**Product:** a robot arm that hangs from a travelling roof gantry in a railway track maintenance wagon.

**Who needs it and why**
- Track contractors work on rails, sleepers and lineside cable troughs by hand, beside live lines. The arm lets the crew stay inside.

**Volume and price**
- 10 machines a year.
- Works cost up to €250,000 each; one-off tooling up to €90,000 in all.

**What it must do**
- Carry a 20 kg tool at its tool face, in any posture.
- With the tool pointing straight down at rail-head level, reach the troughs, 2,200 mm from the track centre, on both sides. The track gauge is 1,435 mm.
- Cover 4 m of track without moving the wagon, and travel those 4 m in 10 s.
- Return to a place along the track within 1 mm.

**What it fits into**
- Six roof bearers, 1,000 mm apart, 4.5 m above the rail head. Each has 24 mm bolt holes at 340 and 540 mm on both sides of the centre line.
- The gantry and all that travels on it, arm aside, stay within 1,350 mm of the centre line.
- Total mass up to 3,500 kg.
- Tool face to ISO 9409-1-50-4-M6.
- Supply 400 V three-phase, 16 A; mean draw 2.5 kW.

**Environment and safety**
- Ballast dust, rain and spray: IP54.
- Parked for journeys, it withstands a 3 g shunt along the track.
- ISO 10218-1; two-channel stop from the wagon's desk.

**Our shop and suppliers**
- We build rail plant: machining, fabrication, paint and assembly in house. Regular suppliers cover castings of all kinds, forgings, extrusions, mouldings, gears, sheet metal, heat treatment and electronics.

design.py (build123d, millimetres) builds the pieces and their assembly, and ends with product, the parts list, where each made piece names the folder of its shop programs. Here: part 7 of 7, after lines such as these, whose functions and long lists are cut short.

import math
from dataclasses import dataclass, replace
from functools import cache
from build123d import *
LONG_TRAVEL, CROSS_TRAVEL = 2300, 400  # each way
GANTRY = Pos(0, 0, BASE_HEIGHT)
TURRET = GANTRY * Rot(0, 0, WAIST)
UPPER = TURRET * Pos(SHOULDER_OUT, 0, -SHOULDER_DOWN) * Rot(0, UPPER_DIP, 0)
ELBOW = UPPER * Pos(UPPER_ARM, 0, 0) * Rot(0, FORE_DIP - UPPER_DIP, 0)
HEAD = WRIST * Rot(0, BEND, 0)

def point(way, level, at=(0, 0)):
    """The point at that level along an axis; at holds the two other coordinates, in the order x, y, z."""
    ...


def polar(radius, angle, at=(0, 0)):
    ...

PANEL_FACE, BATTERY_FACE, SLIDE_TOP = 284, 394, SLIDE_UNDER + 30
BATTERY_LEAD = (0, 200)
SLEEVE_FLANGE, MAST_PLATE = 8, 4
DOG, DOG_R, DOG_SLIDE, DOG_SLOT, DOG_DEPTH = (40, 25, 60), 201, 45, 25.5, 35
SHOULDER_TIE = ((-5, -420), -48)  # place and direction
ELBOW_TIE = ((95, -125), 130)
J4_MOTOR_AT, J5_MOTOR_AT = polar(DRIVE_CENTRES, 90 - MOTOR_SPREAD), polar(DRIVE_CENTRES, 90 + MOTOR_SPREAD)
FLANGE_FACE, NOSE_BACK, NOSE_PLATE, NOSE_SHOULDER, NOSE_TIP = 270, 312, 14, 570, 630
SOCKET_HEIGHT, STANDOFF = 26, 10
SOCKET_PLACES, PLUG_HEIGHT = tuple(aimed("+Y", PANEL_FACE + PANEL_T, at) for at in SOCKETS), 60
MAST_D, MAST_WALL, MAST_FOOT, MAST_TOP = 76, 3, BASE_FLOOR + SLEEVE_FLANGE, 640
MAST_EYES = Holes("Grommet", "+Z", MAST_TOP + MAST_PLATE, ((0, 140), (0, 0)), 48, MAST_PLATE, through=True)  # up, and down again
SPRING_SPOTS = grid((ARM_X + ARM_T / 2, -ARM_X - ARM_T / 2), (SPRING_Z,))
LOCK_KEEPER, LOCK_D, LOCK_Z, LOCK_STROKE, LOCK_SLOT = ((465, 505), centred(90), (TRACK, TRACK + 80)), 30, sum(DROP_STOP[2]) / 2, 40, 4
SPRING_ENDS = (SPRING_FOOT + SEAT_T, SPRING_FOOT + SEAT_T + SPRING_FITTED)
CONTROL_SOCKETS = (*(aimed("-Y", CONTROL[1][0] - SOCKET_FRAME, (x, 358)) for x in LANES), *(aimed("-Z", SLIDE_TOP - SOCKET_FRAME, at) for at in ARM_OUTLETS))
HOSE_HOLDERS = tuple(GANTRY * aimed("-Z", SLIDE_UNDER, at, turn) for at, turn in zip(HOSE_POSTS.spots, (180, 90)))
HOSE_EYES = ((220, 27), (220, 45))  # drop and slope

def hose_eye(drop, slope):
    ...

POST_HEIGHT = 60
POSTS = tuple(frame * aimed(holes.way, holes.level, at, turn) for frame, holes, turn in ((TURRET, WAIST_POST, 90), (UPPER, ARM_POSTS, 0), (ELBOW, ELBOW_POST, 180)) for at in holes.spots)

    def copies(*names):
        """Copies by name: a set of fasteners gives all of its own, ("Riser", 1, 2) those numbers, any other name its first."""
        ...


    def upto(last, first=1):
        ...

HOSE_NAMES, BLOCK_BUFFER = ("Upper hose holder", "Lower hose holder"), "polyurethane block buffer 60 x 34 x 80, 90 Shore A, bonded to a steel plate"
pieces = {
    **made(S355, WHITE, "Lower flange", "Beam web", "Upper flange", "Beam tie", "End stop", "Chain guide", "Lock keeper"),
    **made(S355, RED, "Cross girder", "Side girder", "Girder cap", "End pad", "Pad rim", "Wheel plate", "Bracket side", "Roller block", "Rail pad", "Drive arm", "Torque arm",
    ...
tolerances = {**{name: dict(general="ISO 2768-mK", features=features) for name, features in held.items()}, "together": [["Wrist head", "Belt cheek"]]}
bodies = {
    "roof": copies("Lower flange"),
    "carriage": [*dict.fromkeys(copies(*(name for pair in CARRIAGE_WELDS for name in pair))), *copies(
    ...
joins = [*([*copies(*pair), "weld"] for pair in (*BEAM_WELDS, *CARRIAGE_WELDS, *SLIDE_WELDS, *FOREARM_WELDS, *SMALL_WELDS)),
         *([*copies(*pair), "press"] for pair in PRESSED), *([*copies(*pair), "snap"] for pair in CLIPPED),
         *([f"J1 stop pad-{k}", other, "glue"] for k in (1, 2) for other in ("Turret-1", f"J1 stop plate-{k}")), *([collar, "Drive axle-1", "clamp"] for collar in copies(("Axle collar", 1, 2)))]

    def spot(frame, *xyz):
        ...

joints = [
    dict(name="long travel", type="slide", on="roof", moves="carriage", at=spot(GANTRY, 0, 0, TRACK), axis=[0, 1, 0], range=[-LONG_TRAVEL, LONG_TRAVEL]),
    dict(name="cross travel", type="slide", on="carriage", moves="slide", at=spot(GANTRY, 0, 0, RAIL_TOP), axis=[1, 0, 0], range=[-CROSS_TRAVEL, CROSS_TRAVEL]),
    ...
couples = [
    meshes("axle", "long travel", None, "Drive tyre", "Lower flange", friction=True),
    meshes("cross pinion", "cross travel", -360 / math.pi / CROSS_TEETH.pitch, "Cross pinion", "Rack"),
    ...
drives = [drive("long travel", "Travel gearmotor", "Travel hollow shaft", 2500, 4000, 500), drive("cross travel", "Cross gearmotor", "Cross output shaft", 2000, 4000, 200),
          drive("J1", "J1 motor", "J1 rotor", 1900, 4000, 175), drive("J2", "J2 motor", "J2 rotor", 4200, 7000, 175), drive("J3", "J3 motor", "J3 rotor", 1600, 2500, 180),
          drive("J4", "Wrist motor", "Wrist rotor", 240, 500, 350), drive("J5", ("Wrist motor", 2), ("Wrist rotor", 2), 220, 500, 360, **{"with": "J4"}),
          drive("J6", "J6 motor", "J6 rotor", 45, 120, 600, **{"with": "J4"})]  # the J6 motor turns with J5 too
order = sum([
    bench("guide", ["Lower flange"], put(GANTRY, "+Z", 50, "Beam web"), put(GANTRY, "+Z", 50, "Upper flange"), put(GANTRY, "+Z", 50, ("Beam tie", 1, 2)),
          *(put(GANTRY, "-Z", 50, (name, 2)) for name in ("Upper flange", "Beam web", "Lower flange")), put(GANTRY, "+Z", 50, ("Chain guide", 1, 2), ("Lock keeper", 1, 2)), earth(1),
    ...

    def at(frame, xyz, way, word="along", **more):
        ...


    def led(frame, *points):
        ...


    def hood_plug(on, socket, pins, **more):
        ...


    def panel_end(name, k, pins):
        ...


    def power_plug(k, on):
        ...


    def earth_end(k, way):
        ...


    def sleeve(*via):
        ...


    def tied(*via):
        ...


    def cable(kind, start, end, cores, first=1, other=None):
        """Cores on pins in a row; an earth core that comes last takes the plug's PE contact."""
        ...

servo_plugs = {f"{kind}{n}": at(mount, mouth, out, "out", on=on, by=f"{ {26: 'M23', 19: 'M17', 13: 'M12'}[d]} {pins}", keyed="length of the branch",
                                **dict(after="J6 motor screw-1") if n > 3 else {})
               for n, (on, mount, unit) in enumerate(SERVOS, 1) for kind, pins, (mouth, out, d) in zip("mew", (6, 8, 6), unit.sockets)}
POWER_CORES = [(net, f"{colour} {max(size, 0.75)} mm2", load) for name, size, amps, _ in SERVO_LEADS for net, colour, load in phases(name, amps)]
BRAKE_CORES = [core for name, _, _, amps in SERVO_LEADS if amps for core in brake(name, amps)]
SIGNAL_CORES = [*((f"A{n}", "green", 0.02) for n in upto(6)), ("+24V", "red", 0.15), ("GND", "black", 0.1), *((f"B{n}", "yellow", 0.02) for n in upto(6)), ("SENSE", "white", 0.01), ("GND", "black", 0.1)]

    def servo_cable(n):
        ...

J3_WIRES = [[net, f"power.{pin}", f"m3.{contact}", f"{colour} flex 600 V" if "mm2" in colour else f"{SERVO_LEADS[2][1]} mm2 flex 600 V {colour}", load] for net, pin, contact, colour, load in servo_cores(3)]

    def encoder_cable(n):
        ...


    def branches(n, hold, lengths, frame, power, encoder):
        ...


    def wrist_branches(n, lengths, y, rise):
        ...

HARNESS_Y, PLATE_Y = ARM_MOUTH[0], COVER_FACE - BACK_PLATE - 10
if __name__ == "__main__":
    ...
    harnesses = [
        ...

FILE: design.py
        dict(name="Arm feed", holds={name: at(holder * hose_eye(*eye), (0, 0, 0), "-X", by=by) for name, holder, eye, by in zip(("upper", "lower"), HOSE_HOLDERS, HOSE_EYES, copies(*HOSE_NAMES))},
             ends=dict(amplifiers=power_plug(1, "Control unit-1"), inputs=hood_plug("Control unit-1", CONTROL_SOCKETS[4], 16),
                       power=power_plug(2, "Power socket-1"), signal=hood_plug("Signal socket-1", SOCKET_PLACES[1] * Pos(0, 0, SOCKET_HEIGHT), 16)),
             runs=[["amplifiers", 224, "upper"], ["inputs", 305, "upper"], ["lower", 199, "power"], ["lower", 233, "signal"],
                   dict(via=["upper", 1510, *led(GANTRY, (400, 640, 45), (545, 610, -100), (520, 600, -320), (380, 600, -420), (170, 610, -300), (70, 620, -40)), "lower"], cover="grey conduit 48")],
             cables=[dict(cable("41x0.75 screened hybrid motor cable 600 V", "amplifiers", "power", [*POWER_CORES, *BRAKE_CORES, ("PE", "green-yellow 4 mm2", 0)]), d=27),
                     cable("16x0.25 screened cable", "inputs", "signal", SIGNAL_CORES)]),
        dict(name="Battery", after="Battery box-1", runs=[["cells", 440, *led(GANTRY, (300, 20, 200), (150, 170, 200)), "board"]],
             ends=dict(cells=at(GANTRY, (BATTERY_FACE, *BATTERY_LEAD), "-X", "out", on="Battery box-1", by="lead"), board=dict(board="Encoder board-1", ref="J3")),
             wires=[["VBAT", "cells.1", "board.1", "AWG22 red", 0.001], ["GND", "cells.2", "board.2", "AWG22 black", 0.001]]),
        dict(name="Signal link", after="Board screw-1", ends=dict(signal=panel_end("Signal", 2, 16), inputs=dict(board="Encoder board-1", ref="J2")),
             runs=[dict(via=["signal", 145, *led(GANTRY, (110, 225, 152), (92, 222, 190)), "inputs"], cover="twisted")],
             wires=[[net, f"signal.{k}", f"inputs.{k}", f"AWG24 {colour}", amps] for k, (net, colour, amps) in enumerate(SIGNAL_CORES, 1)]),
        dict(name="Arm", after="Elbow plate screw-1",
             ends=dict(power=panel_end("Power", 1, 41), arm=earth_end(4, "-X"), near=dict(board="Encoder board-1", ref="J4"), far=dict(board="Encoder board-1", ref="J1"), **servo_plugs),

             holds=dict(**{name: at(GANTRY, (*eye, MAST_TOP + MAST_PLATE / 2), way, by=f"Mast grommet-{k}") for k, name, way, eye in zip((1, 2), ("rising", "hanger"), ("+Z", "-Z"), MAST_EYES.spots)},
                        **{name: at(post, (0, 0, POST_HEIGHT), "+X", by=clip) for name, post, clip in zip(("waist", "arm1", "arm2", "arm3", "bay"), POSTS, copies("Waist clip", ("Arm clip", *upto(4))))},
                        shoulder=at(TURRET, point("Y", PLATE_Y, SHOULDER_TIE[0]), point("Y", 0, polar(1, SHOULDER_TIE[1])), tie="Shoulder plate-1"),
                        elbow=at(ELBOW, point("Y", PLATE_Y, ELBOW_TIE[0]), point("Y", 0, polar(-1, ELBOW_TIE[1])), tie="Elbow plate-1")),
             runs=[tied("power", 605, *led(GANTRY, (8, 175, 175), (0, 135, 300)), "rising"), tied("near", 525, *led(GANTRY, (45, 195, 222), (18, 158, 320)), "rising"),
                   tied("far", 515, *led(GANTRY, (18, 200, 222), (-6, 166, 320)), "rising"), tied("rising", 240, *led(GANTRY, (0, 70, MAST_TOP + 80)), "hanger"),
                   ["hanger", 1060, *led(GANTRY, (0, 0, -50), (0, 0, -225)), *led(TURRET, (-4, -35, -280)), "waist"],
                   sleeve("waist", 445, *led(TURRET, (-25, -175, -298), (-100, -205, -275), (-130, -255, -278), (-105, -302, -308), (-60, -314, -360)), "shoulder",
                          555, *led(TURRET, (65, -295, -497), (100, -235, -570)), *led(UPPER, (140, HARNESS_Y, -22)), "arm1", 365, "arm2", 310, "arm3",
                          455, *led(UPPER, (1070, -212, 12), (1135, -262, -12)), *led(ELBOW, (45, -305, -62)), "elbow",
                          500, *led(ELBOW, (150, -325, -182), (198, -285, -210), (198, -130, -212), (170, -48, -218)), "bay"), ["arm1", 194, "arm"],
                   *branches(1, "waist", (305, 275), TURRET, *([(-30, -165, -290), (-110, -150, -278), (x + 15, -102, -295)] for x in (-200, -160))),
                   *branches(2, "waist", (660, 725), TURRET, *([(-30, -165, -322), (-68, -110, -325), (-50, 0, -315), (-25, 60, -312), (-15, 125, -370), (30, 155, z + 40)] for z in (-529, -601))),
                   ["waist", 690, *led(TURRET, (-30, -165, -322), (-68, -110, -325), (-50, 0, -315), (-25, 60, -312), (-15, 125, -370), (30, 155, -525)), "w2"],
                   *branches(3, "bay", (265, 250), ELBOW, *([(45, -5, -208), (x + 10, 45, -160), (x, 56, -115)] for x in (-20, 20))),
                   *wrist_branches(4, (220, 250), J4_MOTOR_AT[0], ((72, -155), (110, -118))), *wrist_branches(5, (197, 230), J5_MOTOR_AT[0], ((72, -155), (110, -118))),
                   *wrist_branches(6, (142, 195), 0, ((75, -188),))],
             wires=[["PE", "power.PE", "arm.1", "2.5 mm2 flex 600 V green-yellow", 0], *J3_WIRES], cables=[*map(servo_cable, (1, 2, 4, 5, 6, 7)), *map(encoder_cable, upto(6))]),
    ]

    product = {
        "name": "Gantry-mounted railway track robot arm",
        "yearly": 10,
        "pieces": pieces, "bodies": bodies, "joins": joins, "joints": joints, "couples": couples, "drives": drives, "order": order, "harnesses": harnesses, "tolerances": tolerances,
        # The hard stops of J1, J2 and J3 stand 2 to 4 degrees past the ends of their travel. They take the drive's peak torque, and an overrun at a quarter of top speed, to which the
        # controller's monitored braking ramp holds an axis at its limit. The wrist's three axes carry no cables, and are limited by the controller alone.
        "followers": [dict(joint="rocker", between=copies("Drive tyre", "Lower flange"), toward=-1), dict(joint="J1 dog", between=copies("Stop dog", "Base"), pushed=True)],
        "springs": [{"copy": f"Tyre spring-{k}", "from": ["carriage", spot(GANTRY, x, SPRING_ENDS[1], z)], "to": ["rocker", spot(GANTRY, x, SPRING_ENDS[0], z)]} for k, (x, z) in enumerate(SPRING_SPOTS, 1)],
        "stops": [dict(joint="long travel", at=LONG_TRAVEL, between=copies(("Drop stop", 2), ("Stop buffer", 2))),
                  dict(joint="long travel", at=-LONG_TRAVEL, between=copies("Drop stop", ("Stop buffer", 3))),
                  dict(joint="cross travel", at=CROSS_TRAVEL, between=copies(("Riser", 3), "Cross buffer")),
                  dict(joint="cross travel", at=-CROSS_TRAVEL, between=copies(("Riser", 2), ("Cross buffer", 3))),
                  *(dict(joint="J1 dog", at=side * DOG_SLIDE, between=copies("Stop dog", ("J1 stop plate", k))) for k, side in ((1, -1), (2, 1))),
                  *(dict(joint=f"transport lock {k}", at=end, between=copies(("Lock pin", k), ("Lock screw", k))) for k in (1, 2) for end in (0, LOCK_STROKE))],
        "tools": [dict(on="Output nose-1", at=spot(HEAD, NOSE_TIP, 0, 0), payload_kg=20)],
        "stands": False, "mounted": copies(("Upper flange", 1, 2)),
        "show": [{"move": {"cross travel": 400, "J1": -8, "J2": 6, "J3": -22, "J4": -12, "J5": 30}, "seconds": 1.4},
                 {"move": {"J2": 0, "J3": -7, "J5": 44.5}, "seconds": 0.6},
                 {"move": {"long travel": 700, "J6": 360}, "seconds": 1.4},
                 {"move": {"J2": 12, "J3": -34, "J4": 90}, "seconds": 0.7},
                 {"move": {"cross travel": -400, "J1": 157, "J4": 168, "J5": -42.5}, "seconds": 2},
                 {"move": {"J2": 0, "J3": -7}, "seconds": 0.6},
                 {"move": {"long travel": 0, "J6": 0}, "seconds": 1.4}],
        "spec": {"grams": 2940000, "volts": 400, "watts": 2500, "ip": 54},
    }
